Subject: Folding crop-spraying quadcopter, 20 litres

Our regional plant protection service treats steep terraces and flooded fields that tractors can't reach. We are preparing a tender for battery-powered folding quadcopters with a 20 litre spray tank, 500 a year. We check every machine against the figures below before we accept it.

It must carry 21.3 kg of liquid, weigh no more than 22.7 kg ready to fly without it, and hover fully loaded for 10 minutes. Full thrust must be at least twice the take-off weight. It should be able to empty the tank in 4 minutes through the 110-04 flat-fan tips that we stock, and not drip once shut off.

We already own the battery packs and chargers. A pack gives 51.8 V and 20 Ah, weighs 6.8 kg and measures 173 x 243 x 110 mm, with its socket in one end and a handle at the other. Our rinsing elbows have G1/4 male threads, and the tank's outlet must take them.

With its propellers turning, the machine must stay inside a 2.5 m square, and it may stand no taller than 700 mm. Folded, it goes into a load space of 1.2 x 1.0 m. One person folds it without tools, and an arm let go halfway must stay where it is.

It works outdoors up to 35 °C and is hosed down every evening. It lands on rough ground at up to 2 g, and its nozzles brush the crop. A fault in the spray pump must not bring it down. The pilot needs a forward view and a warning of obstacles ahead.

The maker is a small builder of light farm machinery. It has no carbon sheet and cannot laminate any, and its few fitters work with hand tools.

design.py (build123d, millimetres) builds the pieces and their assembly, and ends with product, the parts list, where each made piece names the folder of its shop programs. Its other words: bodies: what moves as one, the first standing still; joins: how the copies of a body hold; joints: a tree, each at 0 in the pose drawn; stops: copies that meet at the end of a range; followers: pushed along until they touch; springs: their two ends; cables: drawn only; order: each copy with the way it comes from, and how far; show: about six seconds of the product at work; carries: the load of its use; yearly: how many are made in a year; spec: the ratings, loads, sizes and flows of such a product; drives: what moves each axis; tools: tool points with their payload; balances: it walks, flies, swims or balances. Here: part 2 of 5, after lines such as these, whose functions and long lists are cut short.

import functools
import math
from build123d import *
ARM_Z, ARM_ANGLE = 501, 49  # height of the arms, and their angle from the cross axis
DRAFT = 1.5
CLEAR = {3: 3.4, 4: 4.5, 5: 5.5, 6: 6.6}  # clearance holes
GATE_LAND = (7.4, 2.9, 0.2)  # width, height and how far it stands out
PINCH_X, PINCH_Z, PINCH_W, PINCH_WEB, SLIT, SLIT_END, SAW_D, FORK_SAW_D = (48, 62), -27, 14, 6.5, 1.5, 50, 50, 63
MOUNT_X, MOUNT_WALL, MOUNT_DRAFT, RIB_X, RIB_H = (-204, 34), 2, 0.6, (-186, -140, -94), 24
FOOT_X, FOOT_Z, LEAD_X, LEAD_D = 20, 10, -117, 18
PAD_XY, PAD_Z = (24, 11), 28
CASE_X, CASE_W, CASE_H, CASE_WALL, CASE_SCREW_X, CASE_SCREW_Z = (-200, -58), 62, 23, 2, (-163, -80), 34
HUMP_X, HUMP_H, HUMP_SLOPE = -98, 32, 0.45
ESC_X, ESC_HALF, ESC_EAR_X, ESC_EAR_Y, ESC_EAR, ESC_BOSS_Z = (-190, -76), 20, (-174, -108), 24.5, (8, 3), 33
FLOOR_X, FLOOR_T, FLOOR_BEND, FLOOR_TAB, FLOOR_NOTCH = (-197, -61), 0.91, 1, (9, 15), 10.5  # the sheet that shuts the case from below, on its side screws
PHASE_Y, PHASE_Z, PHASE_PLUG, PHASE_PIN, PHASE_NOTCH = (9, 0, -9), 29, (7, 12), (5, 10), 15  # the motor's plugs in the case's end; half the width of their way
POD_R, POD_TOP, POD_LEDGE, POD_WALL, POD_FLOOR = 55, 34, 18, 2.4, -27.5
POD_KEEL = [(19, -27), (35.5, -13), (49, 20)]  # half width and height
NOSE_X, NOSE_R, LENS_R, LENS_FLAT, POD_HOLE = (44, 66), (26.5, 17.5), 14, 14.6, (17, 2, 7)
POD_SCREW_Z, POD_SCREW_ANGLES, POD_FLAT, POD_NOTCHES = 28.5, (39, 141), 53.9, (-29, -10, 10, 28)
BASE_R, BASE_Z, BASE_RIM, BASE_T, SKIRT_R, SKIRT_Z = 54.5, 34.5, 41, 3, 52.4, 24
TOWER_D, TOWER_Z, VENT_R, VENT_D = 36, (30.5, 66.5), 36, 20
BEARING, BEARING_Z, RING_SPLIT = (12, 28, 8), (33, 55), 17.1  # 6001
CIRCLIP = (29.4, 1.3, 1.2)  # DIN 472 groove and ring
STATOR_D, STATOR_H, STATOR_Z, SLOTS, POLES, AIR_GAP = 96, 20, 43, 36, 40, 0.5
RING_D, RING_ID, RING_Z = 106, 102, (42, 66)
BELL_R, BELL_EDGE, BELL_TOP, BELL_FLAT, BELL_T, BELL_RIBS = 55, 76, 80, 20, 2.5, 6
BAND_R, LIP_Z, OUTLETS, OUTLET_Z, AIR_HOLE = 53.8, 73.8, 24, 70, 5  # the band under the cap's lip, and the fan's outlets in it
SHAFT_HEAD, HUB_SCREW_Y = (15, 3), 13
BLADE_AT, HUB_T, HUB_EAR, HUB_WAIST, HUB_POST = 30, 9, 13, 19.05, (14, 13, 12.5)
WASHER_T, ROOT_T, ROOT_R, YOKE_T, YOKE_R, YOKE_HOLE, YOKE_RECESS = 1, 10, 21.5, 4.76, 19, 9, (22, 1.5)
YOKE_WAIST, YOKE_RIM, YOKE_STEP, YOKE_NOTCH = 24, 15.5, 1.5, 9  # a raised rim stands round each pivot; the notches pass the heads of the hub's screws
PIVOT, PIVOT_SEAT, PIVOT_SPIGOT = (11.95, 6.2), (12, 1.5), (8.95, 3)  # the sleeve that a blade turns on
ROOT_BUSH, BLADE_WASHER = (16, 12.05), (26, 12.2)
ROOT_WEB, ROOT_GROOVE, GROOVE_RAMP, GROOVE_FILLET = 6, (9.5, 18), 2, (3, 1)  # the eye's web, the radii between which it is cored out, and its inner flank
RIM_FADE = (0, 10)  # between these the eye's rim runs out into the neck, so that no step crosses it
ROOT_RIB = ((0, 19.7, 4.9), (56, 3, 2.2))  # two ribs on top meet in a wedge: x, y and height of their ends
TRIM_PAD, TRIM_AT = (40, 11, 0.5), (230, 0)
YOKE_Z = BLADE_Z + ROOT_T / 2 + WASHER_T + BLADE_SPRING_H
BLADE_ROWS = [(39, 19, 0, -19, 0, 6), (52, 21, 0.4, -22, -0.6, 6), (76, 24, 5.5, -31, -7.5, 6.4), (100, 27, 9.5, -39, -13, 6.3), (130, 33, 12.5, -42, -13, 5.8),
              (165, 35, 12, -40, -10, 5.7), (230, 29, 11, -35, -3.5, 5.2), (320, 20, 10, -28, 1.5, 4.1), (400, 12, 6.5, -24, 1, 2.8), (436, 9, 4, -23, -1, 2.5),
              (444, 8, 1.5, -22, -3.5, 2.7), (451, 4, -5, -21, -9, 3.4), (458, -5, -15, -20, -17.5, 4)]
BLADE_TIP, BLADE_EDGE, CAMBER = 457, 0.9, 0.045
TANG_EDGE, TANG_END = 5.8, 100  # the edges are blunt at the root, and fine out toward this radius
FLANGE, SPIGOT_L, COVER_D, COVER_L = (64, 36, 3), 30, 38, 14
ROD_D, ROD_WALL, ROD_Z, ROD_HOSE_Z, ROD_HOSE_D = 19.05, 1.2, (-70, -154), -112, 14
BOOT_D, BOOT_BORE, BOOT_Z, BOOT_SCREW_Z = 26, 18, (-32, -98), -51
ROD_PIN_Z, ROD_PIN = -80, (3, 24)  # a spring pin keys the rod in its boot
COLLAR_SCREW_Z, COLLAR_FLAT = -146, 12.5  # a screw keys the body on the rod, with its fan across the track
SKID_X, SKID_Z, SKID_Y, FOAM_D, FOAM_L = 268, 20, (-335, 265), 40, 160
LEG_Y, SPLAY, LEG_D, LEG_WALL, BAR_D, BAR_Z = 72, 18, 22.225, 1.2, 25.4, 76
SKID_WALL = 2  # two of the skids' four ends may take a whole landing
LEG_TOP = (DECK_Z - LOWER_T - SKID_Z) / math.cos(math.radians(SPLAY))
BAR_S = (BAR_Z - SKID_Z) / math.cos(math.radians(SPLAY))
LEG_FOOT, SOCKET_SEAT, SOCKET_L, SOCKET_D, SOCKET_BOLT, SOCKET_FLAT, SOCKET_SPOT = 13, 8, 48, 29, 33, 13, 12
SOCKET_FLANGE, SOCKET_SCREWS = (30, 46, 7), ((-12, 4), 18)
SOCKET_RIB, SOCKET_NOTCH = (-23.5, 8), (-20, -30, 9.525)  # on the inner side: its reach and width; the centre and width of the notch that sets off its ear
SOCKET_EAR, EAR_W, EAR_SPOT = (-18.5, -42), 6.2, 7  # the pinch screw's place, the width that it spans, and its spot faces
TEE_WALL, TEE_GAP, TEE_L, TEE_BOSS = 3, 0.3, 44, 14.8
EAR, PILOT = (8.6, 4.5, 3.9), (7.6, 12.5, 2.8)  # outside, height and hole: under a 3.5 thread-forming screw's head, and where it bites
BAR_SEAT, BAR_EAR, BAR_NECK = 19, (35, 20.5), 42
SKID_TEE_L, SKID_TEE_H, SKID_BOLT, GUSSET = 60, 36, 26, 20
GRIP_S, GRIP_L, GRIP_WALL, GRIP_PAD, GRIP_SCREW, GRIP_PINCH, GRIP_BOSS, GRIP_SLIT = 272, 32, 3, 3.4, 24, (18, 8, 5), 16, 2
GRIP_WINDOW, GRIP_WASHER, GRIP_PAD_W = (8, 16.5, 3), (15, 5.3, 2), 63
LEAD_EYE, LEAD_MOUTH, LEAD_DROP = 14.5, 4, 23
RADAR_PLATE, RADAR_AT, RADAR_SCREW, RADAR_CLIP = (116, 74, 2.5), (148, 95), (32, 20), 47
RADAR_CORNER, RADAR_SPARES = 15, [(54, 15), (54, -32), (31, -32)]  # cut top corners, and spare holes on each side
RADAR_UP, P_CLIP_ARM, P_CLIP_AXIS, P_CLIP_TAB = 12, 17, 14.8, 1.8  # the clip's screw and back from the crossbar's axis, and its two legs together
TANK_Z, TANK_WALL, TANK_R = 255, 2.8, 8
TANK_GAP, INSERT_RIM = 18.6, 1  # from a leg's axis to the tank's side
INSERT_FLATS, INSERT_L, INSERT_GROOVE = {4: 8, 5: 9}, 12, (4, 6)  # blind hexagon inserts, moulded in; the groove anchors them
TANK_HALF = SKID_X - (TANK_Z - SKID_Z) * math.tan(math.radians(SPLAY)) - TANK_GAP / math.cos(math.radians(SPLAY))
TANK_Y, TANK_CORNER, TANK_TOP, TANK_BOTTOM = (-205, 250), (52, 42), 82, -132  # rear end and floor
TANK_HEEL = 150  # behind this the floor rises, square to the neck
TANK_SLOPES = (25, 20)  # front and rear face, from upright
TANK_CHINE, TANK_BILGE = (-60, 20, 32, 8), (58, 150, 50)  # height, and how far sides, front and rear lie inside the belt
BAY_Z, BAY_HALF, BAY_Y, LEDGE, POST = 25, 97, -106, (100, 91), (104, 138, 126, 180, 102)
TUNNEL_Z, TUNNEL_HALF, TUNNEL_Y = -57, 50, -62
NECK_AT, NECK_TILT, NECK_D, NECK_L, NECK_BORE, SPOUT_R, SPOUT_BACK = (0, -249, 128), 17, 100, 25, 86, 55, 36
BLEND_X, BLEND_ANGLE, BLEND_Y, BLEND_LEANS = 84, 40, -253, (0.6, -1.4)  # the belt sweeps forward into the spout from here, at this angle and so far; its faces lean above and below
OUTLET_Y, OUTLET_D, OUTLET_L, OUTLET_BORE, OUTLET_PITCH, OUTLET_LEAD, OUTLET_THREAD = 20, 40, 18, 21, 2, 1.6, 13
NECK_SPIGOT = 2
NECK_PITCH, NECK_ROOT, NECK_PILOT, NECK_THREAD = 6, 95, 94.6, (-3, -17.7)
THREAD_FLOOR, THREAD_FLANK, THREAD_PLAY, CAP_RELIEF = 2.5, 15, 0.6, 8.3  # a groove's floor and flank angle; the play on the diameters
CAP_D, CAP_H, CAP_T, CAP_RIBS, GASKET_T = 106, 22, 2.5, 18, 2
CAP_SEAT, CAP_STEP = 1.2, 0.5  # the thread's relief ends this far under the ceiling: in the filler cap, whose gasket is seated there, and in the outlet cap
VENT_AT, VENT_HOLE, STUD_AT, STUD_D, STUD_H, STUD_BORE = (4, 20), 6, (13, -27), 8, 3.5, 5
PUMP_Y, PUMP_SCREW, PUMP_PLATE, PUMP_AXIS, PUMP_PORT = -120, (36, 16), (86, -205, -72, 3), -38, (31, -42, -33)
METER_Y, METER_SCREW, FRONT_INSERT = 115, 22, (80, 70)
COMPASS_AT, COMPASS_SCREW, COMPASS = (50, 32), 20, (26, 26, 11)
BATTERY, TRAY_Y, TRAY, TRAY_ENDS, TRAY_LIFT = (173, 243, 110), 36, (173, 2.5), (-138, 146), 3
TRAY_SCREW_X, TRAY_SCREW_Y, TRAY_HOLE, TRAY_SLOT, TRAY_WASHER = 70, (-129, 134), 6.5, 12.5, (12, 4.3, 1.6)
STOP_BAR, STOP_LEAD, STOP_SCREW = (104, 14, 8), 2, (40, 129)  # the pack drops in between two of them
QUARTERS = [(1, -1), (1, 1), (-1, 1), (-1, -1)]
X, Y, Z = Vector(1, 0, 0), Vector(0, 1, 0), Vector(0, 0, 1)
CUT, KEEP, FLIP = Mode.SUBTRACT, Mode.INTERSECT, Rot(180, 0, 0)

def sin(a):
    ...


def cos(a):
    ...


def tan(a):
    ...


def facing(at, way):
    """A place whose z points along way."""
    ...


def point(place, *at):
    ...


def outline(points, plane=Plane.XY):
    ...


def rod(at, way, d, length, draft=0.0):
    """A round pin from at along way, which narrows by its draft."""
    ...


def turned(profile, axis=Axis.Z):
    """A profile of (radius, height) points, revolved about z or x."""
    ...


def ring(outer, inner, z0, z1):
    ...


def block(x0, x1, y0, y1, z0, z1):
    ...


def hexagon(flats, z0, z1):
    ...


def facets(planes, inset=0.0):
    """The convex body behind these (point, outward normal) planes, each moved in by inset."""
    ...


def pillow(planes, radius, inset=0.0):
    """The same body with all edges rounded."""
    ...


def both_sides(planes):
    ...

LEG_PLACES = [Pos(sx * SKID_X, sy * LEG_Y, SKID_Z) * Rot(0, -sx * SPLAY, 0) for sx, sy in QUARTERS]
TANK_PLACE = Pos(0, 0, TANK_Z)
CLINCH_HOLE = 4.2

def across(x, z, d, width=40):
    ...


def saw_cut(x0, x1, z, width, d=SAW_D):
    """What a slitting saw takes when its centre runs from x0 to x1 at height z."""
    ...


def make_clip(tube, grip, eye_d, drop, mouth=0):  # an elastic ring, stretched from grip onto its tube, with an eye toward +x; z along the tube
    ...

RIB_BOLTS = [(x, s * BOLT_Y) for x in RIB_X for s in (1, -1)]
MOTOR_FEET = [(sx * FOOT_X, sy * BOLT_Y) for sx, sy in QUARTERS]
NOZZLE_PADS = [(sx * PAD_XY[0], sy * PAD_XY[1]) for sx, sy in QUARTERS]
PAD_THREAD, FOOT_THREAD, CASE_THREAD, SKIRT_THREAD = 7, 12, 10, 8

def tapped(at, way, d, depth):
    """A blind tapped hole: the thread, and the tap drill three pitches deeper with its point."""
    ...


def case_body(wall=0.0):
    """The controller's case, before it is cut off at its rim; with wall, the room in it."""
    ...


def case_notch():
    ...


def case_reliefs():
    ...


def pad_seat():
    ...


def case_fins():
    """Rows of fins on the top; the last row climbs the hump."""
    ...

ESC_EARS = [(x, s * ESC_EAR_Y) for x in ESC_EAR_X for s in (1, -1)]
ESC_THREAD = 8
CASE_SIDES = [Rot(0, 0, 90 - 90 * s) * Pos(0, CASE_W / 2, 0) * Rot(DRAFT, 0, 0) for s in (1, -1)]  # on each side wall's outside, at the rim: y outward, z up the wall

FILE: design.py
CASE_SCREWS = [Pos(x, 0, 0) * side * facing((0, 0, CASE_SCREW_Z - RIB_H), Y) for side in CASE_SIDES for x in CASE_SCREW_X]


def make_controller_case(cast=False):  # its finned top is the controller's heat sink; the rim lies on z = 0
    with BuildPart() as case:
        add(case_body())
        split(bisect_by=Plane.XY)
        add(case_fins())
        add(case_body(CASE_WALL), mode=CUT)
        add([rod((x, y, 0), Z, 8.4, HUMP_H, -1) & case_body(1) for x, y in RIB_BOLTS])
        with BuildSketch(Plane.XY.offset(ESC_BOSS_Z - RIB_H), mode=Mode.PRIVATE) as bosses:  # for the controller's ears, joined to the walls
            with Locations(*((x, math.copysign(ESC_EAR_Y + 3.5, y)) for x, y in ESC_EARS)):
                RectangleRounded(7, 14, 3)
        add([extrude(face, CASE_H, taper=-1, mode=Mode.PRIVATE) & case_body(1) for face in bosses.sketch.faces()])
        add([case_notch(), pad_seat(), *case_reliefs()], mode=CUT)  # the notch passes the motor's plugs
        if not cast:
            add([tapped((x, y, 0), Z, 4, CASE_THREAD) for x, y in RIB_BOLTS] + [tapped((x, y, ESC_BOSS_Z - RIB_H), Z, 3, ESC_THREAD) for x, y in ESC_EARS], mode=CUT)
            add([place * rod(Z, -Z, CLEAR[3], CASE_WALL + 2) for place in CASE_SCREWS], mode=CUT)
    return case.part


BEND_R = FLOOR_BEND + FLOOR_T
TAB_FOOT = (BEND_R + (CASE_WALL + BEND_R) * sin(DRAFT)) / cos(DRAFT)  # how far up the wall a tab's bend ends
FLOOR_HALF = point(CASE_SIDES[0], 0, -CASE_WALL - BEND_R, TAB_FOOT).Y


def floor_plan():
    with BuildSketch() as plan:
        with Locations((sum(FLOOR_X) / 2, 0)):
            Rectangle(FLOOR_X[1] - FLOOR_X[0], 2 * (FLOOR_HALF - FLOOR_BEND))
        with Locations(*((x, 0) for x in CASE_SCREW_X)):
            Rectangle(FLOOR_TAB[0], 2 * FLOOR_HALF)
        with Locations(*((x, y + math.copysign(FLOOR_NOTCH / 2, y)) for x, y in RIB_BOLTS)):
            SlotCenterToCenter(FLOOR_NOTCH, FLOOR_NOTCH, rotation=90, mode=CUT)
        with Locations((LEAD_X, 0)):
            Circle(LEAD_D / 2 + 1, mode=CUT)
    return plan.sketch


def make_case_floor():  # four tabs lie against the case's walls; it drains along its edges
    width, high = FLOOR_TAB
    section = outline([(x, z) for x, z in ((-width / 2, 0), (width / 2, 0), (width / 2, FLOOR_T), (-width / 2, FLOOR_T))], Plane.XZ.offset(-FLOOR_HALF))
    bend = Solid.revolve(section, 90 + DRAFT, Axis((0, FLOOR_HALF, BEND_R), X))
    tab = [bend, CASE_SIDES[0] * block(-width / 2, width / 2, -CASE_WALL - FLOOR_T, -CASE_WALL, TAB_FOOT, high)]
    with BuildPart() as floor:
        extrude(floor_plan(), FLOOR_T)
        add([Pos(x, 0, 0) * Rot(0, 0, turn) * part for x in CASE_SCREW_X for turn in (0, 180) for part in tab])
        add([place * rod(Z, -Z, CLINCH_HOLE, CASE_WALL + 3) for place in CASE_SCREWS], mode=CUT)
    return floor.part


def pod_body(wall=0.0):
    """Ring, keel and nose of the pod; with wall, the room in it, which is open at the top."""
    r, top = POD_R - wall, POD_TOP + (8 if wall else 4)
    crown = turned([(0, POD_LEDGE - 7 + wall), (38, POD_LEDGE - 7 + wall), (r, POD_LEDGE + 0.7 * wall), (r, top), (0, top)])
    line = [(0, POD_FLOOR), *POD_KEEL]
    planes = [((0, s * y0, z0), (0, s * (z1 - z0), y0 - y1)) for (y0, z0), (y1, z1) in zip(line, line[1:]) for s in (1, -1)]
    keel = facets([*planes, ((0, 0, POD_KEEL[-1][1] + 2 * wall), Z)], wall) & rod((0, 0, 26), -Z, 2 * r - 1.5, 60, 3)
    (x0, x1), (r0, r1) = NOSE_X, NOSE_R
    if wall:  # the groove holds the lens by its flange
        nose = [(0, x0 - 12), (r0 - 5 - wall, x0 - 12), (r0 - 1.1 * wall, x0), (r1 + 0.8, x1 - 8.4), (LENS_R + 0.1, x1 - 7.4), (LENS_R + 0.1, x1 - 5.5), (LENS_R + 2.1, x1 - 5.1),
                (LENS_R + 2.1, x1 - 3), (LENS_R + 0.1, x1 - 2.6), (LENS_R + 0.1, x1 + 3), (0, x1 + 3)]
    else:
        nose = [(0, x0 - 14), (r0 - 5, x0 - 14), (r0, x0), (r1 + 0.6, x1 - 2), (r1 - 0.6, x1 - 0.5), (LENS_R - 1, x1), (0, x1)]
    return crown.fuse(keel, turned(nose, Axis.X))


def pod_openings():
    """Top and tail openings, rim notches and screw seats of the half on +y; all widen toward the outside."""
    d, far = tan(2), [((0, -5, 0), -Y), ((0, 70, 0), Y)]
    top = facets([((0, 0, POD_TOP), (0, -tan(1), -1)), ((0, 0, 60), Z), ((70, 0, 0), X), ((-70, 0, 0), -X), *far])
    tail = facets([((-58, 0, 12), (1, -d, 0.75)), ((0, 0, -40), -Z), ((-80, 0, 0), -X), *far])
    notches = [facets([((0, 44, POD_TOP - 4), (0, -d, -1)), ((x + 4, 44, POD_TOP - 4), (1, -d, -0.4)), ((x - 4, 44, POD_TOP - 4), (-1, -d, -0.4)), ((0, 0, 45), Z), ((0, 20, 0), -Y), far[1]]) for x in POD_NOTCHES]
    seats = [facets([((POD_FLAT * cos(a), POD_FLAT * sin(a), 0), (-cos(a), -sin(a), 0)), ((0, 34, POD_SCREW_Z - 5), (0, -d, -1)), ((0, 0, 45), Z),
                     *(((POD_FLAT * cos(a) + s * 3.6, 34, 0), (s, -d, 0)) for s in (1, -1)), ((0, 20, 0), -Y), far[1]]) for a in POD_SCREW_ANGLES]
    return [top, tail, *notches, *seats]


def pod_windows():
    """Where the mount enters at the tail, and where its pads pass the floor; both open to the parting."""
    d = tan(2)
    return [facets([((0, 24, 0), Y), ((0, -5, 0), -Y), ((-36, 0, 0), (1, d, 0)), ((-80, 0, 0), (-1, d, 0)), ((0, 0, 50), (0, d, 1)), ((0, 0, -40), (0, d, -1))]),
            facets([((0, 16, 0), Y), ((0, -5, 0), -Y), ((29, 0, 0), (1, d, 0)), ((-60, 0, 0), (-1, d, 0)), ((0, 0, -20), (0, d, 1)), ((0, 0, -40), (0, d, -1))])]


def pod_screw(angle, r=POD_FLAT):
    return Vector(r * cos(angle), r * sin(angle), POD_SCREW_Z), Vector(cos(angle), sin(angle), 0)


@functools.cache
def make_pod_left(moulded=False):
    with BuildPart() as pod:
        add(pod_body())
        add(pod_body(POD_WALL), mode=CUT)
        add(block(-90, 90, 0, 90, -50, 50), mode=KEEP)
        for cutter in pod_openings() + pod_windows():
            add(cutter, mode=CUT)
        add(block(NOSE_X[1] - 5.7, NOSE_X[1] - 2.4, LENS_FLAT + 0.1, LENS_R + 2.3, -7, 7))  # keeps the lens from turning
        add(rod((POD_HOLE[0], 30, POD_HOLE[1]), Y, POD_HOLE[2] - 0.6, 30, -DRAFT), mode=CUT)  # vent
        if not moulded:
            add([rod(*pod_screw(a, 50), CLEAR[3], 8) for a in POD_SCREW_ANGLES], mode=CUT)
    return pod.part


def make_pod_right(moulded=False):
    with BuildPart() as pod:
        add(make_pod_left(moulded).mirror(Plane.XZ))
    return pod.part


def make_pod_lens():  # z outward; z = 0 is the middle of the flange
    with BuildPart() as lens:
        add(turned([(LENS_R - 2, -1.3), (LENS_R, -1.3), (LENS_R + 1.9, -0.9), (LENS_R + 1.9, 0.9), (LENS_R - 0.05, 1.3), (LENS_R - 0.15, 4.2), (LENS_R - 1.5, 5.2), (9, 5.5), (8.5, 5), (8, 5.6),
                    (4.5, 5.9), (4, 5.4), (3.5, 6), (0, 6.1), (0, 4), (LENS_R - 2.8, 3.3), (LENS_R - 2.1, 2.6)]))
        add(block(-20, 20, -LENS_FLAT, LENS_FLAT, -5, 10), mode=KEEP)
    return lens.part


VENT_PLACES = [(VENT_R * cos(a), VENT_R * sin(a)) for a in range(0, 360, 90)]
SKIRT_ANGLES = [s * a for a in POD_SCREW_ANGLES for s in (1, -1)]
CIRCLIP_Z = BEARING_Z[1] + BEARING[2]


def gate_land(r, z):
    """A small flat on a round casting's rim, where its gate is trimmed off."""
    return block(r - 1.5, r + GATE_LAND[2], -GATE_LAND[0] / 2, GATE_LAND[0] / 2, z, z + GATE_LAND[1])


def make_motor_base(cast=False):
    seat, bore, (low, top), floor = TOWER_D / 2, BEARING[1] / 2, TOWER_Z, BASE_Z + BASE_T
    if cast:
        tower = [(seat + 0.75, STATOR_Z + 0.4), (seat + 0.4, top), (bore - 0.3, top), (bore - 0.8, BEARING_Z[0] + 0.4), (bore - 2, BEARING_Z[0] + 0.4)]
    else:
        tower = [(seat, STATOR_Z), (seat, top - 0.5), (seat - 0.5, top), (bore + 0.4, top), (bore, top - 0.4), (bore, CIRCLIP_Z + CIRCLIP[1]), (CIRCLIP[0] / 2, CIRCLIP_Z + CIRCLIP[1]),
                 (CIRCLIP[0] / 2, CIRCLIP_Z), (bore, CIRCLIP_Z), (bore, BEARING_Z[0]), (bore - 2, BEARING_Z[0])]
    with BuildPart() as base:
        add(turned([(bore - 2, low), (seat - 0.5, low), (seat, BASE_Z - 0.8), (seat + 0.8, BASE_Z), (SKIRT_R - 4, BASE_Z), (SKIRT_R - 3.2, BASE_Z - 0.8), (SKIRT_R - 2.7, SKIRT_Z), (SKIRT_R - 0.3, SKIRT_Z),
                    (SKIRT_R, BASE_Z), (BASE_R, BASE_Z), (BASE_R - 0.2, BASE_RIM), (BASE_R - 2.7, BASE_RIM), (BASE_R - 3, floor + 0.8), (BASE_R - 3.8, floor), (seat + 2.8, floor), (seat + 2, floor + 0.8),
                    (seat + 1.7, tower[0][1]), *tower]))
        add(gate_land(BASE_R, BASE_Z))
        add([rod((x, y, BASE_Z), -Z, 9.2, BASE_Z - FOOT_Z, 1) for x, y in MOTOR_FEET])
        add([rod(((SKIRT_R - 4.4) * cos(a), (SKIRT_R - 4.4) * sin(a), BASE_Z), -Z, 7.6, BASE_Z - SKIRT_Z, DRAFT) for a in SKIRT_ANGLES])
        add([rod((x, y, BASE_Z - 0.1), Z, VENT_D, 4, -3) for x, y in VENT_PLACES], mode=CUT)  # cooling air, and the phase leads
        add(facets([((0, 0, BASE_Z - 1.5), Z), ((0, 0, 20), -Z), ((-46, 0, 0), X), ((-60, 0, 0), -X), *(((0, s * PHASE_NOTCH, SKIRT_Z), (0, s, tan(5))) for s in (1, -1))]), mode=CUT)  # for the motor's plugs
        if not cast:
            add([tapped((x, y, FOOT_Z), Z, 4, FOOT_THREAD) for x, y in MOTOR_FEET], mode=CUT)
            add([rod(*pod_screw(a, SKIRT_R - SKIRT_THREAD - 1), 3, SKIRT_THREAD + 2) for a in SKIRT_ANGLES], mode=CUT)
    return base.part


BELL_NOSE, BELL_BOSS, SPIGOT_Z = 8, 70, CIRCLIP_Z - 0.4
BELL_BORE, BELL_SPIGOT = BEARING[0] - 0.04, RING_ID + 0.09  # press fits for the shaft and the ring
# The ring is centred on the spigot's pressed land, and bonded below it with retaining compound, which carries the torque when cold slackens the fit
BOND_D, BOND_Z, LAND_Z = RING_ID - 0.1, SPIGOT_Z + 1.8, RING_Z[1] - 1.3


AIR_WAYS = [Vector(cos(a), sin(a), 0) for a in ((k + 0.5) * 360 / OUTLETS for k in range(OUTLETS))]


def make_bell_cap(cast=False):  # its ribs draw air in at the base and through the stator, and throw it out under the lip
    r, bore, spigot, rim, under = BELL_R, BELL_BORE / 2, BELL_SPIGOT / 2, RING_Z[1], BELL_T
    if cast:
        edge = [(spigot - 2.5, SPIGOT_Z), (spigot + 0.4, SPIGOT_Z), (spigot + 0.5, rim - 0.4), (BAND_R - 0.2, rim - 0.4)]
        hub = [(bore - 0.4, BELL_TOP), (bore - 0.7, CIRCLIP_Z - 0.4), (BELL_NOSE, CIRCLIP_Z - 0.4)]
    else:
        edge = [(spigot - 2.5, SPIGOT_Z), (BOND_D / 2 - 0.4, SPIGOT_Z), (BOND_D / 2, SPIGOT_Z + 0.4), (BOND_D / 2, BOND_Z), (spigot, LAND_Z), (spigot, rim), (BAND_R - 0.2, rim)]
        hub = [(bore, BELL_TOP), (bore, CIRCLIP_Z), (BELL_NOSE, CIRCLIP_Z)]
    with BuildPart() as cap:
        add(turned([*edge, (BAND_R, LIP_Z), (r, LIP_Z), (r - 0.1, BELL_EDGE - 0.8), (r - 1, BELL_EDGE), (BELL_FLAT, BELL_TOP), *hub, (BELL_NOSE + 0.2, 67.5), (BELL_NOSE + 1.5, 69), (BELL_NOSE + 1.9, BELL_TOP - under - 1),
                    (BELL_NOSE + 2.9, BELL_TOP - under), (BELL_FLAT, BELL_TOP - under), (spigot - 4, BELL_EDGE - under + 0.6), (spigot - 3, BELL_EDGE - under - 0.4)]))
        add(block(BAND_R - 1, r + GATE_LAND[2], -GATE_LAND[0] / 2, GATE_LAND[0] / 2, LIP_Z - GATE_LAND[1], LIP_Z))  # gate land
        with BuildSketch(Plane.XY.offset(BELL_EDGE - 0.2)):  # fan ribs
            with PolarLocations(29, BELL_RIBS, 90):
                Rectangle(41, 2.4)
        extrude(amount=BELL_BOSS - BELL_EDGE + 0.2, taper=2)
        with BuildSketch(Plane.XY.offset(BELL_EDGE - 0.2)):
            with PolarLocations(24, BELL_RIBS, 90):
                Rectangle(31, 2.4)
        extrude(amount=2)
        with BuildSketch(Plane.XY.offset(BELL_TOP - 1)):  # bosses for the hub's screws
            with Locations((0, HUB_SCREW_Y - 0.8), (0, 0.8 - HUB_SCREW_Y)):
                RectangleRounded(9.6, 11.2, 2.5)
        extrude(amount=BELL_BOSS - BELL_TOP + 1, taper=2)
        if cast:
            add([rod((0, s * HUB_SCREW_Y, BELL_TOP), -Z, 3.8, BELL_TOP - BELL_BOSS, 2) for s in (1, -1)], mode=CUT)
        else:
            add([rod((0, s * HUB_SCREW_Y, BELL_TOP), -Z, 5, 12) for s in (1, -1)], mode=CUT)
            add([rod(Z * OUTLET_Z + way * r, -way, AIR_HOLE, 9) for way in AIR_WAYS], mode=CUT)
    return cap.part


def make_rotor_ring():  # the bright band: back iron for the magnets
    (z0, z1), outer, inner = RING_Z, RING_D / 2, RING_ID / 2
    with BuildPart() as band:
        add(turned([(inner, z0), (outer, z0), (outer, z1 - 0.3), (outer - 0.3, z1), (inner + 0.3, z1), (inner, z1 - 0.3)]))
    return band.part


SHAFT_END, SHAFT_THREAD = BEARING_Z[0] + 0.3, 13


def make_motor_shaft():
    r, head, top = BEARING[0] / 2, SHAFT_HEAD[0] / 2, BELL_TOP + SHAFT_HEAD[1]
    with BuildPart() as shaft:
        add(turned([(0, SHAFT_END), (r - 0.5, SHAFT_END), (r, SHAFT_END + 0.5), (r, BELL_TOP), (head, BELL_TOP), (head, top), (0, top)]))
        add(tapped((0, 0, SHAFT_END), Z, 5, SHAFT_THREAD), mode=CUT)
    return shaft.part


SPACER_L = BEARING_Z[1] - BEARING_Z[0] - BEARING[2]
INNER_SPACER, OUTER_SPACER = (15.5, BEARING[0] + 0.2), (BEARING[1] - 0.2, 24.5)


def make_inner_spacer():
    with BuildPart() as spacer:
        add(ring(*INNER_SPACER, 0, SPACER_L))
    return spacer.part


def make_outer_spacer():
    with BuildPart() as spacer:
        add(ring(*OUTER_SPACER, 0, SPACER_L))
    return spacer.part


def make_propeller_hub():
    with BuildPart() as hub:
        with BuildSketch() as plan:
            side = [(14, -HUB_WAIST), (BLADE_AT + HUB_EAR, -8.5), (BLADE_AT + HUB_EAR, 8.5), (14, HUB_WAIST)]
            Polygon(*side, *((-x, -y) for x, y in side), align=None)
            fillet(plan.vertices(), 10)
        extrude(amount=HUB_T)
        with BuildSketch(Plane.XY.offset(HUB_T)):
            RectangleRounded(*HUB_POST[:2], 3)
        extrude(amount=HUB_POST[2])
        add([rod((s * BLADE_AT, 0, 0), Z, 6, HUB_T) for s in (1, -1)], mode=CUT)  # M6
        add([rod((s * BLADE_AT, 0, HUB_T), -Z, *PIVOT_SEAT) for s in (1, -1)], mode=CUT)
        add([rod((0, s * HUB_SCREW_Y, 0), Z, CLEAR[5], HUB_T) for s in (1, -1)], mode=CUT)
        add(rod((0, 0, 0), Z, SHAFT_HEAD[0] + 0.1, SHAFT_HEAD[1] + 0.3), mode=CUT)  # centres on the shaft's head
    return hub.part


def yoke_plan(radius):
    with BuildSketch() as plan:
        Rectangle(2 * BLADE_AT, YOKE_WAIST)
        with Locations((BLADE_AT, 0), (-BLADE_AT, 0)):
            Circle(radius)
        fillet(plan.vertices().filter_by(lambda v: abs(v.X) < BLADE_AT and abs(v.Y) > 1), 8)
    return plan.sketch


def make_propeller_yoke():
    with BuildPart() as yoke:
        extrude(yoke_plan(YOKE_R), YOKE_T - YOKE_STEP)
        extrude(yoke_plan(YOKE_RIM), YOKE_T)
        with BuildSketch():
            RectangleRounded(16, 8, 3)
            with Locations((0, HUB_SCREW_Y), (0, -HUB_SCREW_Y)):  # the hub's screws go in when the propeller is built and balanced
                Circle(YOKE_NOTCH / 2)
            with Locations((14, 0), (-14, 0)):
                SlotOverall(14, 6, rotation=90)
            with Locations((BLADE_AT, 0), (-BLADE_AT, 0)):
                Circle(YOKE_HOLE / 2)
        extrude(amount=YOKE_T, mode=CUT)
        add([rod((s * BLADE_AT, 0, YOKE_T), -Z, *YOKE_RECESS) for s in (1, -1)], mode=CUT)
    return yoke.part


PIVOT_Z = BELL_TOP + HUB_T - PIVOT_SEAT[1]
PIVOT_L = YOKE_Z - PIVOT_Z


def make_pivot_sleeve():  # the bolt clamps it tight between hub and yoke, which carry the blade's 4.1 kN pull on its two ends
    r, bore, tip, top = PIVOT[0] / 2, PIVOT[1] / 2, PIVOT_SPIGOT[0] / 2, PIVOT_L + PIVOT_SPIGOT[1]
    with BuildPart() as sleeve:
        add(turned([(bore, 0), (r, 0), (r, PIVOT_L), (tip, PIVOT_L), (tip, top - 0.3), (tip - 0.3, top), (bore, top)]))
    return sleeve.part


def blade_rows():
    """The blade's rows at closer steps, on curves that pass through them and never overshoot."""
    rates = [[(v - u) / (b[0] - a[0]) for u, v in zip(a, b)] for a, b in zip(BLADE_ROWS, BLADE_ROWS[1:])]
    slopes = [rates[0], *([2 * p * q / (p + q) if p * q > 0 else 0 for p, q in zip(a, b)] for a, b in zip(rates, rates[1:])), rates[-1]]
    rows = []
    for a, b, p, q in zip(BLADE_ROWS, BLADE_ROWS[1:], slopes, slopes[1:]):
        h = b[0] - a[0]
        count = max(2, round(h / 16))
        for t in (k / count for k in range(count)):
            rows.append([(1 + 2 * t) * (1 - t) ** 2 * u + t * (1 - t) ** 2 * h * m + t * t * (3 - 2 * t) * v + t * t * (t - 1) * h * n for u, v, m, n in zip(a, b, p, q)])
    return rows + [list(BLADE_ROWS[-1])]


def camber_line(row, hand):
    """(x, y, z, thickness) along a section's mean line, from the leading to the trailing edge; x counts from the pivot."""
    r, y0, z0, y1, z1, thick = row
    rise = CAMBER * (y0 - y1) * min(1, max(0, r - BLADE_AT - ROOT_R) / 50)
    edge = BLADE_EDGE + (TANG_EDGE - BLADE_EDGE) * max(0, (TANG_END - r) / (TANG_END - BLADE_ROWS[0][0])) ** 2
    return [(r - BLADE_AT, hand * (y0 + (y1 - y0) * u), z0 + (z1 - z0) * u + 4 * rise * u * (1 - u), edge + (thick - edge) * 3.08 * math.sqrt(u) * (1 - u) ** 1.5)
            for u in (0, 0.04, 0.14, 0.33, 0.55, 0.78, 1)]


def blade_section(row, hand):
    line = camber_line(row, hand)
    upper, lower = ([Vector(x, y, z + s * t / 2) for x, y, z, t in line] for s in (1, -1))
    steps = list(range(len(line)))
    return Wire([Edge.make_spline(upper, parameters=steps), Edge.make_line(upper[-1], lower[-1]), Edge.make_spline(lower[::-1], parameters=steps), Edge.make_line(lower[0], upper[0])])

def root_eye():
    """A web between the ring round the bush and the rim, with both its corners rounded."""
    (inner, outer), top, floor = ROOT_GROOVE, ROOT_T / 2, ROOT_WEB / 2
    half = [(ROOT_R - 0.1, top - 1), (ROOT_R - 1.1, top), (outer + 0.1, top), (outer, floor), (inner + GROOVE_RAMP, floor), (inner, top), (0, top)]
    section = outline([*((r, -z) for r, z in half[::-1]), (ROOT_R, 0), *half], Plane.XZ)
    for at, radius in zip((inner + GROOVE_RAMP, outer), GROOVE_FILLET):
        section = section.fillet_2d(radius, [v for v in section.vertices() if abs(v.X - at) < 0.01])
    slope = (top - floor) / (RIM_FADE[1] - RIM_FADE[0])
    fade = facets([((RIM_FADE[0], 0, s * top), (slope, 0, s)) for s in (1, -1)])
    return Solid.revolve(section, 360, Axis.Z).cut(ring(2 * ROOT_R + 2, 2 * (outer - 1.5), -top - 1, top + 1).cut(fade, block(-40, 40, -40, 40, -floor, floor)))


def root_rib(side):
    return Solid.make_loft([Wire.make_polygon([(x, side * y + u, w) for u, w in ((1.2, 1), (0.7, z), (-0.7, z), (-1.2, 1))]) for x, y, z in ROOT_RIB], ruled=True)


def make_blade(hand):  # hand 1 turns anticlockwise; the origin is the middle of the pivot
    span = Solid.make_loft([blade_section(row, hand) for row in blade_rows()])
    with BuildPart() as blade:
        add(span)
        split(bisect_by=Plane.YZ.offset(BLADE_TIP - BLADE_AT), keep=Keep.BOTTOM)
        with BuildSketch(Plane.XY.offset(-20)) as pad:
            with Locations((TRIM_AT[0] - BLADE_AT, hand * TRIM_AT[1])):
                SlotOverall(*TRIM_PAD[:2])
        add(extrude(pad.sketch, 40, mode=Mode.PRIVATE) & (Pos(0, 0, -TRIM_PAD[2]) * span))
        add(root_eye())
        add([root_rib(side) for side in (1, -1)])
        add(rod((0, 0, -ROOT_T), Z, ROOT_BUSH[0], 2 * ROOT_T), mode=CUT)  # moulded over its bush
    return blade.part


def make_blade_ccw():
    return make_blade(1)


def make_blade_cw():
    return make_blade(-1)


def nozzle_mount_room():
    return rod((0, 0, 1), -Z, ROD_D - 4.6, FLANGE[2] + SPIGOT_L + 2, 0.6)


def make_nozzle_mount(moulded=False):  # its top lies on z = 0
    low = -FLANGE[2]
    with BuildPart() as mount:
        with BuildSketch():
            RectangleRounded(*FLANGE[:2], 6)
        extrude(amount=low, taper=2)
        add(turned([(BOOT_D / 2 + 0.6, low), (COVER_D / 2 - 2, low), (COVER_D / 2 - 2.3, low - COVER_L + 4), (COVER_D / 2 - 3.6, low - COVER_L), (BOOT_D / 2 + 1, low - COVER_L)]))
        add(rod((0, 0, low), -Z, ROD_D + 0.6, SPIGOT_L, 0.6))  # the boot is stretched over this spigot
        add(nozzle_mount_room(), mode=CUT)
        add([rod((x, y, 0), -Z, CLEAR[3], 5) for x, y in NOZZLE_PADS], mode=CUT)
        if not moulded:
            add(across(0, BOOT_SCREW_Z + PAD_Z, CLEAR[3]), mode=CUT)
    return mount.part


def make_nozzle_boot():  # lets the rod swing aside when it is knocked
    top, low = BOOT_Z
    with BuildPart() as boot:
        add(turned([(BOOT_BORE / 2, low), (BOOT_D / 2 - 1, low), (BOOT_D / 2, low + 22), (BOOT_D / 2, top), (BOOT_BORE / 2, top)]))
        add([across(0, BOOT_SCREW_Z, 3), across(0, ROD_PIN_Z, ROD_PIN[0] - 0.3)], mode=CUT)
    return boot.part


ROD_KEYS = [Vector(sin(ARM_ANGLE), s * cos(ARM_ANGLE), 0) for s in (1, -1)]  # one of these lies fore and aft on every arm


def make_nozzle_rod():
    with BuildPart() as tube:
        add(ring(ROD_D, ROD_D - 2 * ROD_WALL, ROD_Z[1], ROD_Z[0]))
        add(rod((0, 0, ROD_HOSE_Z), -X, ROD_HOSE_D, ROD_D), mode=CUT)  # the hose enters here
        add([across(0, ROD_PIN_Z, ROD_PIN[0]), *(rod(Z * COLLAR_SCREW_Z - way * ROD_D, way, 3.1, 2 * ROD_D) for way in ROD_KEYS)], mode=CUT)
    return tube.part


# ---------------------------------------------------------------- landing gear; z runs up a leg, +x outward on the right side
LEG_L = LEG_TOP - SOCKET_SEAT - LEG_FOOT
LEG_HOLES = [(SKID_BOLT, X), (BAR_S, Y), (LEG_TOP - SOCKET_BOLT, Y)]  # through both walls
BAR_L = 2 * (SKID_X - BAR_S * sin(SPLAY) - BAR_SEAT - 0.3)
SOCKET_TOP = Rot(0, SPLAY, 0)  # the plane of the lower plate, seen from the socket


def make_leg():
    with BuildPart() as leg:
        add(ring(LEG_D, LEG_D - 2 * LEG_WALL, LEG_FOOT, LEG_FOOT + LEG_L))
        add([rod(Z * s - way * LEG_D, way, 4.2, 2 * LEG_D) for s, way in LEG_HOLES], mode=CUT)
        add(rod(Z * GRIP_S, -Y, 4.2, LEG_D), mode=CUT)  # locates the tank clamp
    return leg.part


def make_crossbar():
    with BuildPart() as bar:
        add(ring(BAR_D, BAR_D - 2 * LEG_WALL, -BAR_L / 2, BAR_L / 2))
    return bar.part


def make_skid():
    with BuildPart() as skid:
        add(ring(LEG_D, LEG_D - 2 * SKID_WALL, 0, SKID_Y[1] - SKID_Y[0]))
    return skid.part


LEG_GRIP = LEG_D - 0.7  # foam and rubber are stretched from this size onto the tube


def make_lead_clip():  # takes the leads' weight off their sockets; its eye springs open, so that they go in with their plugs on
    return make_clip(LEG_D, LEG_GRIP, LEAD_EYE, LEAD_DROP, LEAD_MOUTH)


def make_skid_sleeve():
    with BuildPart() as foam:
        add(ring(FOAM_D, LEG_GRIP, 0, FOAM_L))
        fillet(foam.edges().filter_by(GeomType.CIRCLE).filter_by(lambda e: e.radius > FOAM_D / 2 - 1), 4)
    return foam.part


def make_skid_plug():  # z = 0 is the tube's end
    r = LEG_D / 2 - SKID_WALL + 0.15
    with BuildPart() as plug:
        add(turned([(0, -12), (r - 1, -12), (r - 0.1, -10.5), (r + 0.1, 0), (LEG_D / 2, 0), (LEG_D / 2 - 0.1, 1.5), (LEG_D / 2 - 1, 2.4), (r - 1.9, 2.4), (r - 2.3, -10), (0, -10)]))
    return plug.part


SOCKET_TAPS = [(x, s * SOCKET_SCREWS[1]) for x in SOCKET_SCREWS[0] for s in (1, -1)]
SOCKET_BORE = 22.35
SOCKET_SLIT_X = 2 - SOCKET_BORE / 2 - SAW_D / 2  # the saw's centre


def socket_room(cast):
    r = SOCKET_BORE / 2
    seat = [(r - 0.7, -SOCKET_SEAT - 0.3), (r - 0.25, -SOCKET_L + 0.75)] if cast else [(r, -SOCKET_SEAT), (r, -SOCKET_L + 0.5)]
    return turned([(0, 10), (r - 2.4, 10), (r - 2, seat[0][1]), *seat, (r + 0.5, -SOCKET_L), (0, -SOCKET_L)])


def make_leg_socket(cast=False):
    top, under = Plane(SOCKET_TOP), Plane(SOCKET_TOP * Pos(0, 0, -SOCKET_FLANGE[2]))
    with BuildPart() as socket:
        with BuildSketch(Plane.XY.offset(8)):
            with Locations((-4, 0)):
                RectangleRounded(*SOCKET_FLANGE[:2], 5)
        extrude(amount=-22, taper=0.8)
        split(bisect_by=under)
        add(rod((0, 0, 8), -Z, SOCKET_D + 1, SOCKET_L + 8, 0.8))
        with BuildSketch(Plane.XY.offset(8)):
            RectangleRounded(-SOCKET_RIB[0], SOCKET_RIB[1], 1.5, align=(Align.MAX, Align.CENTER))
        extrude(amount=-SOCKET_L - 8, taper=0.8)
        split(bisect_by=top, keep=Keep.BOTTOM)
        add(socket_room(cast), mode=CUT)
        if not cast:
            add([SOCKET_TOP * rod((x, y, 1), -Z, 4, SOCKET_FLANGE[2] + 2) for x, y in SOCKET_TAPS], mode=CUT)  # M4
            add([across(0, -SOCKET_BOLT, 4.2), *(rod((0, s * SOCKET_FLAT, -SOCKET_BOLT), s * Y, SOCKET_SPOT, 5) for s in (1, -1))], mode=CUT)
            (x, z), (notch_x, notch_z, notch_d) = SOCKET_EAR, SOCKET_NOTCH
            add(saw_cut(notch_x - 10, notch_x, notch_z, 2 * SOCKET_RIB[1], notch_d), mode=CUT)
            add(Rot(0, 90, 0) * saw_cut(-z, SOCKET_L + 10, SOCKET_SLIT_X, SLIT), mode=CUT)
            add([across(x, z, CLEAR[3]), *(rod((x, s * EAR_W / 2, z), s * Y, EAR_SPOT, 3) for s in (1, -1))], mode=CUT)
    return socket.part


def barrel(r, z0, z1):
    """A sleeve's outside, with coned ends for draft."""
    return turned([(0, z0 - 1), (r - 4, z0 - 0.6), (r - 0.8, z0), (r, z0 + 0.9), (r, z1 - 0.9), (r - 0.8, z1), (r - 4, z1 + 0.6), (0, z1 + 1)])


BAR_EARS = [(-BAR_EAR[0], s * BAR_EAR[1]) for s in (1, -1)]


def bar_tee_room(reach=40):
    r = BAR_D / 2
    return [Rot(0, -SPLAY, 0) * rod((0, 0, -reach), Z, LEG_D, 2 * reach), turned([(0, 0), (9, 0), (r - 1.4, -BAR_SEAT + 0.3), (r, -BAR_SEAT), (r, -BAR_SEAT - reach), (0, -BAR_SEAT - reach)], Axis.X)]


def make_bar_tee(side):  # one half shell, on that side of y = 0; the crossbar leaves toward -x
    r, (across_ear, high, bore) = BAR_D / 2 + TEE_WALL, PILOT if side > 0 else EAR
    with BuildPart() as tee:
        add(Rot(0, -SPLAY, 0) * barrel(LEG_D / 2 + TEE_WALL, -TEE_L / 2 + 0.6, TEE_L / 2 - 0.6))
        add(turned([(0, 0), (12.4, 0), (r, -BAR_SEAT), (r, -BAR_EAR[0] + 4.5), (r + 1.2, -BAR_EAR[0] + 3.5), (r + 1.2, -BAR_EAR[0] - 3.5), (r, -BAR_EAR[0] - 4.5), (r, -BAR_NECK + 0.9), (r - 0.8, -BAR_NECK), (0, -BAR_NECK - 0.5)], Axis.X))
        add([rod((x, 0, z), side * Y, across_ear, high, 1) for x, z in BAR_EARS] + [rod((0, 0, 0), side * Y, 10.5, TEE_BOSS, DRAFT)])
        add(block(-BAR_EAR[0] - 1.5, -BAR_EAR[0] + 1.5, 0, side * 3, -BAR_EAR[1], BAR_EAR[1]))
        add(block(-60, 60, side * TEE_GAP, side * 30, -60, 60), mode=KEEP)
        add(bar_tee_room(), mode=CUT)
        add([across(0, 0, 4.2)] + [rod((x, 0, z), side * Y, bore + 0.15, 20, 0.6) for x, z in BAR_EARS], mode=CUT)
    return tee.part


def make_bar_tee_a():
    return make_bar_tee(-1)


def make_bar_tee_b():
    return make_bar_tee(1)


GUSSET_EARS = [(GUSSET, EAR), (-GUSSET, PILOT)]


def skid_tee_room(reach=45):
    r = LEG_D / 2
    return [rod((0, -reach, 0), Y, LEG_D, 2 * reach), turned([(0, 0), (r - 1.8, 0), (r - 1.4, LEG_FOOT - 0.3), (r, LEG_FOOT), (r, reach), (0, reach)])]


def make_skid_tee():  # one half shell, on +x; the skid lies along y
    r = LEG_D / 2 + TEE_WALL
    with BuildPart() as tee:
        add(Rot(90, 0, 0) * barrel(r + 0.3, -SKID_TEE_L / 2, SKID_TEE_L / 2))
        add(barrel(r - 0.2, 2, SKID_TEE_H - 0.6))
        with BuildSketch(Plane.YZ):
            Polygon((-28, 10), (28, 10), (GUSSET + 3, GUSSET + 3), (10, SKID_TEE_H - 3), (-10, SKID_TEE_H - 3), (-GUSSET - 3, GUSSET + 3), align=None)
        extrude(amount=3.3, taper=2)
        add([rod((0, y, GUSSET), X, d, high, 1) for y, (d, high, _) in GUSSET_EARS] + [rod((0, 0, SKID_BOLT), X, 10.5, TEE_BOSS, DRAFT)])
        add(block(TEE_GAP, 30, -60, 60, -60, 60), mode=KEEP)
        add(skid_tee_room(), mode=CUT)
        add([rod((0, 0, SKID_BOLT), X, 4.2, 20)] + [rod((0, y, GUSSET), X, bore + 0.15, 20, 0.6) for y, (_, _, bore) in GUSSET_EARS], mode=CUT)
    return tee.part


GRIP_FACE = INSERT_RIM - TANK_GAP


def tank_clamp_section():  # as extruded; the slit is sawn
    with BuildSketch() as section:
        Circle(LEG_D / 2 + GRIP_WALL)
        with Locations((GRIP_FACE + GRIP_PAD / 2, 0)):
            Rectangle(GRIP_PAD, GRIP_PAD_W)
        with Locations((GRIP_FACE + 4, 0)):
            Rectangle(6, 10)
        with Locations((GRIP_PINCH[0] - 1.5, 0)):
            Rectangle(11, 2 * GRIP_PINCH[2])
        with Locations((0, 3 - GRIP_BOSS)):
            Rectangle(9, 6)
        fillet(section.vertices(), 0.5)
        Circle(LEG_D / 2, mode=CUT)
    return section.sketch


def grip_windows():
    with BuildSketch(Plane.YZ.offset(GRIP_FACE)) as windows:
        with GridLocations(2 * GRIP_SCREW, 0, 2, 1):
            RectangleRounded(*GRIP_WINDOW)
    return windows.sketch


def make_tank_clamp():
    with BuildPart() as clamp:
        extrude(tank_clamp_section(), GRIP_L / 2, both=True)
        add(block(0, 30, -GRIP_SLIT / 2, GRIP_SLIT / 2, -GRIP_L, GRIP_L), mode=CUT)
        extrude(grip_windows(), GRIP_PAD, mode=CUT)
        add([rod((GRIP_PINCH[0], 0, s * GRIP_PINCH[1]), way, d, 6) for s in (1, -1) for way, d in ((-Y, CLEAR[3]), (Y, 3))], mode=CUT)
        add(rod((0, 0, 0), -Y, 4, GRIP_BOSS), mode=CUT)
    return clamp.part


RADAR_HOLES = [(sx * RADAR_SCREW[0], RADAR_UP + sy * RADAR_SCREW[1]) for sx, sy in QUARTERS]
CLIP_HOLES = [(s * RADAR_CLIP, BAR_Z + P_CLIP_ARM - RADAR_AT[1]) for s in (1, -1)]


def make_radar_plate():
    with BuildPart() as plate:
        with BuildSketch() as plan:
            Rectangle(*RADAR_PLATE[:2])
            chamfer(plan.vertices().group_by(Axis.Y)[-1], RADAR_CORNER)
            fillet(plan.vertices(), 3)
            with Locations((0, -26)):
                RectangleRounded(28, 10, 2, mode=CUT)
            with Locations(*RADAR_HOLES, *((s * x, y) for x, y in RADAR_SPARES for s in (1, -1))):
                Circle(CLEAR[3] / 2, mode=CUT)
            with Locations(*CLIP_HOLES):
                Circle(CLEAR[5] / 2, mode=CUT)
        extrude(amount=RADAR_PLATE[2])
    return plate.part


# ---------------------------------------------------------------- tank
NECK_PLACE = Pos(*NECK_AT) * Rot(NECK_TILT, 0, 0)  # z = 0 is the neck's rim
OUTLET_PLACE = Pos(0, OUTLET_Y, TANK_BOTTOM) * Rot(180, 0, 0) * Pos(0, 0, OUTLET_L)
TRAY_HOLES = [(sx * TRAY_SCREW_X, TRAY_SCREW_Y[sy > 0]) for sx, sy in QUARTERS]
STOP_HOLES = [(sx * STOP_SCREW[0], sy * STOP_SCREW[1]) for sx, sy in QUARTERS]
PUMP_HOLES = [(sx * PUMP_SCREW[0], sy * PUMP_SCREW[1]) for sx, sy in QUARTERS]
SIDE_INSERTS = [TANK_PLACE.inverse() * leg * facing((-sx * TANK_GAP, s * GRIP_SCREW, GRIP_S), sx * X) for leg, (sx, _) in zip(LEG_PLACES, QUARTERS) for s in (1, -1)]
TRAY_INSERTS = [Pos(x, TRAY_Y + y, BAY_Z) for x, y in TRAY_HOLES]
PUMP_INSERTS = [facing((x, PUMP_Y + y, TUNNEL_Z), -Z) for x, y in PUMP_HOLES]
METER_INSERTS = [facing((0, METER_Y + s * METER_SCREW, TANK_BOTTOM), -Z) for s in (1, -1)]
COMPASS_SEAT = Pos(0, TANK_HEEL, TANK_BOTTOM) * Rot(NECK_TILT, 0, 0) * Pos(*COMPASS_AT, 0) * FLIP
COMPASS_INSERTS = [COMPASS_SEAT * Pos(s * COMPASS_SCREW, 0, 0) for s in (1, -1)]
FRONT_INSERTS = [facing((s * FRONT_INSERT[0], TANK_Y[0] + FRONT_INSERT[1] * tan(TANK_SLOPES[0]), FRONT_INSERT[1]), (0, -cos(TANK_SLOPES[0]), sin(TANK_SLOPES[0]))) for s in (1, -1)]
MOUTHS = [(place * Pos(0, 0, -length), bore + 2 * NECK_SPIGOT) for place, length, bore in ((NECK_PLACE, NECK_L, NECK_BORE), (OUTLET_PLACE, OUTLET_L, OUTLET_BORE))]
SMALL_INSERTS = TRAY_INSERTS + PUMP_INSERTS + METER_INSERTS + FRONT_INSERTS + COMPASS_INSERTS


def tank_hull(wall):
    (front, rear), (cx, cy), (chine, *inside) = TANK_Y, TANK_CORNER, TANK_CHINE
    corner = math.hypot(cx, cy)
    # each face of the plan: a point, its outward normal, how far it leans in above the belt, and where it lies at the chine and the floor
    faces = [((TANK_HALF, 0), (1, 0), tan(SPLAY), inside[0], TANK_BILGE[0]), ((0, front), (0, -1), tan(TANK_SLOPES[0]), inside[1], TANK_BILGE[1]), ((0, rear), (0, 1), tan(TANK_SLOPES[1]), inside[2], TANK_BILGE[2]),
             ((TANK_HALF, front + cy), (cy / corner, -cx / corner), 0.5, 0.7 * (inside[0] + inside[1]), 0.66 * (TANK_BILGE[0] + TANK_BILGE[1])),
             ((TANK_HALF, rear - cy), (cy / corner, cx / corner), 0.46, 0.7 * (inside[0] + inside[2]), 0.7 * (TANK_BILGE[0] + TANK_BILGE[2]))]
    planes = [((0, 0, TANK_TOP), (0, 0, 1)), ((0, 0, TANK_BOTTOM), (0, 0, -1)), ((0, TANK_HEEL, TANK_BOTTOM), (0, sin(NECK_TILT), -cos(NECK_TILT)))]
    for (x, y), (nx, ny), lean, at_chine, at_floor in faces:
        planes += [((x, y, 0), (nx, ny, lean)), ((x, y, 0), (nx, ny, at_chine / chine)),
                   ((x - nx * at_chine, y - ny * at_chine, chine), (nx, ny, (at_floor - at_chine) / (TANK_BOTTOM - chine)))]
    return pillow(both_sides(planes), TANK_R, wall)


def tank_spout(wall):
    def stadium(place, r, back):
        edges = [Edge.make_three_point_arc((-r, 0), (0, -r), (r, 0)), Edge.make_line((r, 0), (r, back)), Edge.make_three_point_arc((r, back), (0, back + r), (-r, back)), Edge.make_line((-r, back), (-r, 0))]
        return place * Wire(edges)
    belt = NECK_AT[1] + NECK_AT[2] * tan(NECK_TILT)
    spout = Solid.make_loft([stadium(NECK_PLACE * Pos(0, 0, -NECK_L - wall), SPOUT_R - wall, SPOUT_BACK), stadium(Pos(0, belt - 0.15 * wall, 0.55 * wall), SPOUT_R + 6 - 1.02 * wall, SPOUT_BACK),
                             stadium(Pos(0, belt + 62 - 0.9 * wall, wall - 40), 40 - 0.9 * wall, SPOUT_BACK)], ruled=True)
    rim = [e for e in spout.edges() if abs((NECK_PLACE.inverse() * Pos(e @ 0.5)).position.Z + NECK_L + wall) < 0.01]
    return spout.fillet(5.5 - wall, rim)


def seam(shape, *bodies):
    """The edges of shape along which the skins of these bodies meet."""
    return [edge for edge in shape.edges() if all(body.shell().distance_to(edge @ 0.5) < 1e-3 for body in bodies)]


@functools.cache
def tank_body(wall=0.0):
    """The tank's outside; with wall, the room in it."""
    bay = pillow(both_sides([((0, 0, BAY_Z), (0, 0, -1)), ((0, 0, 140), (0, 0, 1)), ((BAY_HALF, 0, BAY_Z), (1, 0, -0.1)), ((0, BAY_Y, BAY_Z), (0, -1, -tan(20))), ((0, 400, 0), (0, 1, 0))]), 6, -wall)
    tunnel = pillow(both_sides([((0, 0, TUNNEL_Z), (0, 0, 1)), ((0, 0, -200), (0, 0, -1)), ((TUNNEL_HALF, 0, TUNNEL_Z), (1, 0, 0.1)), ((0, TUNNEL_Y, TUNNEL_Z), (0, 1, tan(22))), ((0, -300, 0), (0, -1, 0))]), 6, -wall)
    body = tank_hull(wall)
    for cutter in (bay, tunnel):
        rest = body.cut(cutter).solid()
        body = rest.fillet(6 - wall, seam(rest, body, cutter))
    shoulder = TANK_Y[0] + TANK_TOP * tan(TANK_SLOPES[0])
    ledge = pillow(both_sides([((0, 0, LEDGE[1]), (0, 0, 1)), ((0, 0, TANK_TOP - 16), (0, 0, -1)), ((LEDGE[0], 0, LEDGE[1]), (1, 0, 0.5)), ((0, shoulder + 3, TANK_TOP), (0, -1, 0.42)), ((0, BAY_Y - 24, TANK_TOP), (0, 1, 0.38))]), 6, wall)
    post = pillow([((0, 0, POST[4]), Z), ((0, 0, TANK_TOP - 16), -Z), ((POST[0] + 3, 0, TANK_TOP), (-1, 0, 0.15)), ((POST[1], 0, TANK_TOP), (1, 0, 0.3)), ((0, POST[2], TANK_TOP), (0, -1, 0.4)), ((0, POST[3], TANK_TOP), (0, 1, 0.4))], 6, wall)
    for part in (ledge, post, post.mirror(Plane.YZ)):
        body = body.fuse(part).solid()
    spout = tank_spout(wall)
    whole = body.fuse(spout).solid()
    flanks = [((BLEND_X, TANK_Y[0], 0), (cos(BLEND_ANGLE), -sin(BLEND_ANGLE), lean)) for lean in BLEND_LEANS]
    blend = pillow(both_sides([*flanks, ((0, BLEND_Y, 0), (0, -1, 0.2)), ((0, BLEND_Y, 0), (0, -1, -2)), ((0, TANK_Y[0] + 35, 0), (0, 1, 0)), ((0, 0, 60), (0, 0, 1))]), 6, wall)
    return whole.fillet(3 + wall, seam(whole, body, spout)).fuse(blend).solid()


INSERT_PLACES = [(place, 5) for place in SIDE_INSERTS] + [(place, 4) for place in SMALL_INSERTS]


def insert_body(d):
    """What the wall grips of an insert; z = 0 is the tank's skin."""
    r, (top, low) = INSERT_FLATS[d] / 2, INSERT_GROOVE
    blank = turned([(0, 0), (r + 1, 0), (r + 1, -top), (r - 0.5, -top), (r - 0.5, -low), (r + 1, -low), (r + 1, 1.5 - INSERT_L), (r - 0.5, -INSERT_L), (0, -INSERT_L)])
    return (hexagon(INSERT_FLATS[d], -INSERT_L, 0) & blank).solid()


def insert_boss(d):
    """The wall follows an insert all round, so that no hole reaches the liquid."""
    r, end = 0.54 * INSERT_FLATS[d] + TANK_WALL, -INSERT_L - TANK_WALL
    boss = turned([(0, -1), (r + 3, -1), (r + 0.6, -TANK_WALL - 0.5), (r, -TANK_WALL - 2), (r, end), (0, end)])
    return boss.fillet(TANK_WALL + 1, boss.edges().filter_by(GeomType.CIRCLE).sort_by(Axis.Z)[:1])


def make_tank():
    with BuildPart() as tank:
        add(tank_body())
        add(tank_body(TANK_WALL), mode=CUT)
        add([place * insert_boss(d) for place, d in INSERT_PLACES])
        add([place * insert_body(d) for place, d in INSERT_PLACES], mode=CUT)
        add([place * rod((0, 0, 1), -Z, d, 6) for place, d in MOUTHS], mode=CUT)
    return tank.part


def neck_foot(bore, length):
    """The spigot that is welded into the tank's wall, and the bore."""
    spigot = bore / 2 + NECK_SPIGOT
    return [(spigot, -length), (spigot, -length - TANK_WALL), (bore / 2, -length - TANK_WALL), (bore / 2, 0)]


def thread_groove(floor, mouth, z):
    """Four turns of the filler's groove, between two diameters, downward from z."""
    narrow, wide = THREAD_FLOOR / 2, THREAD_FLOOR / 2 + abs(mouth - floor) / 2 * tan(THREAD_FLANK)
    section = outline([(floor / 2, -narrow), (mouth / 2, -wide), (mouth / 2, wide), (floor / 2, narrow)], Plane.XZ)
    turn = Solid.sweep(section, Edge.make_helix(NECK_PITCH, NECK_PITCH, floor / 2), is_frenet=True)
    return [Pos(0, 0, z - (k + 1) * NECK_PITCH) * turn for k in range(4)]


NECK_STEP = (NECK_D - NECK_PILOT) / 2


def make_filler_neck():  # z = 0 is its rim
    r, pilot, (top, low) = NECK_D / 2, NECK_PILOT / 2, NECK_THREAD
    with BuildPart() as neck:
        add(turned([(pilot - 0.4, 0), (pilot, -0.4), (pilot, top), (r, top - NECK_STEP * tan(30)), (r, low + NECK_STEP), (pilot, low), (pilot, -NECK_L), *neck_foot(NECK_BORE, NECK_L)]))
        for turn in thread_groove(NECK_ROOT, NECK_D + 1, 0):
            add(turn, mode=CUT)
    return neck.part


def make_outlet_neck():  # z = 0 is its rim
    r = OUTLET_D / 2
    with BuildPart() as neck:
        add(turned([(r - OUTLET_LEAD, 0), (r, -OUTLET_LEAD), (r, -OUTLET_L), *neck_foot(OUTLET_BORE, OUTLET_L)]))
    return neck.part


SEAL_Z = GASKET_T * 0.8  # a gasket as squeezed
CAP_CORE, CAP_ROOT, CAP_RELIEF_D = NECK_ROOT + THREAD_PLAY, NECK_D + THREAD_PLAY, NECK_D + THREAD_PLAY + 0.2
CAP_GROOVE_Z = THREAD_FLOOR + (CAP_ROOT - NECK_ROOT) / 2 * tan(THREAD_FLANK) - SEAL_Z - NECK_PITCH - 0.02  # the gasket lifts the cap onto the neck's lower flanks


def make_filler_cap(moulded=False):  # z = 0 is its ceiling
    r, low, core, relief = CAP_D / 2, CAP_T - CAP_H, CAP_CORE / 2, CAP_RELIEF_D / 2
    mouth = [(u, low + (relief + 0.4 - u) * tan(30)) for u in (relief + 0.4, core - 0.3 if moulded else core)]
    wall = [] if moulded else [(core, -CAP_SEAT - CAP_RELIEF), (relief, -CAP_SEAT - CAP_RELIEF), (relief, -CAP_SEAT), (core - 0.6, -CAP_SEAT)]
    with BuildPart() as cap:
        add(turned([(0, CAP_T), (r - 9, CAP_T), (r - 8.5, CAP_T + 0.8), (r - 3.5, CAP_T + 0.8), (r - 1.6, CAP_T - 0.3), (r - 0.7, CAP_T - 2.5), (r - 0.3, low + 2.5), (r + 1.2, low + 2), (r + 1.3, low),
                    *mouth, *wall, (core - 0.6, 0), (0, 0)]))
        add([Rot(0, 0, 360 * k / CAP_RIBS) * rod((r - 0.6, 0, low + 1), Z, 3.4, CAP_H - 5, 1.5) for k in range(CAP_RIBS)])
        add(rod((*STUD_AT, CAP_T), Z, STUD_D, STUD_H, 1))  # carries the plug's tether, and the breather in its bore
        add([rod((*STUD_AT, 0), Z, STUD_BORE, CAP_T + STUD_H, 0.6), rod((*VENT_AT, 0), Z, VENT_HOLE, CAP_T)], mode=CUT)
        for turn in [] if moulded else thread_groove(CAP_ROOT, CAP_CORE - 0.6, CAP_GROOVE_Z):
            add(turn, mode=CUT)
    return cap.part


TETHER_L = math.dist(VENT_AT, STUD_AT)


def make_vent_plug():  # the plug on the origin, the tether's eye toward +x
    stem = VENT_HOLE / 2 + 0.35
    with BuildPart() as plug:
        with BuildSketch():
            Circle(9)
            with Locations((TETHER_L, 0)):
                Circle(9)
                Circle(STUD_D / 2 - 0.2, mode=CUT)
            with Locations((TETHER_L / 2, 0)):
                Rectangle(TETHER_L - 16, 5)
            with Locations((-9, 0)):
                SlotOverall(10, 8)
        extrude(amount=1.5)
        add(rod((0, 0, 1.5), Z, 11, 3, 8))
        add(turned([(0, 0), (stem, 0), (stem, -CAP_T), (stem + 0.4, -CAP_T - 0.2), (stem - 0.6, -CAP_T - 2), (0, -CAP_T - 2)]))  # tight in its hole, with a bead under the cap
        add(rod((0, 0, 1.5), Z, 4, 3, -3), mode=CUT)  # cored from above; the stem is closed
    return plug.part


FILLER_GASKET, OUTLET_GASKET = (CAP_CORE - 0.6, NECK_BORE - 2), (OUTLET_D - 0.6, OUTLET_BORE)  # one is tight in its seat, the other caught behind its cap's thread


def make_filler_gasket():
    with BuildPart() as gasket:
        add(ring(*FILLER_GASKET, 0, GASKET_T))
    return gasket.part


OUTLET_CAP_H, G14 = 15, 13.16
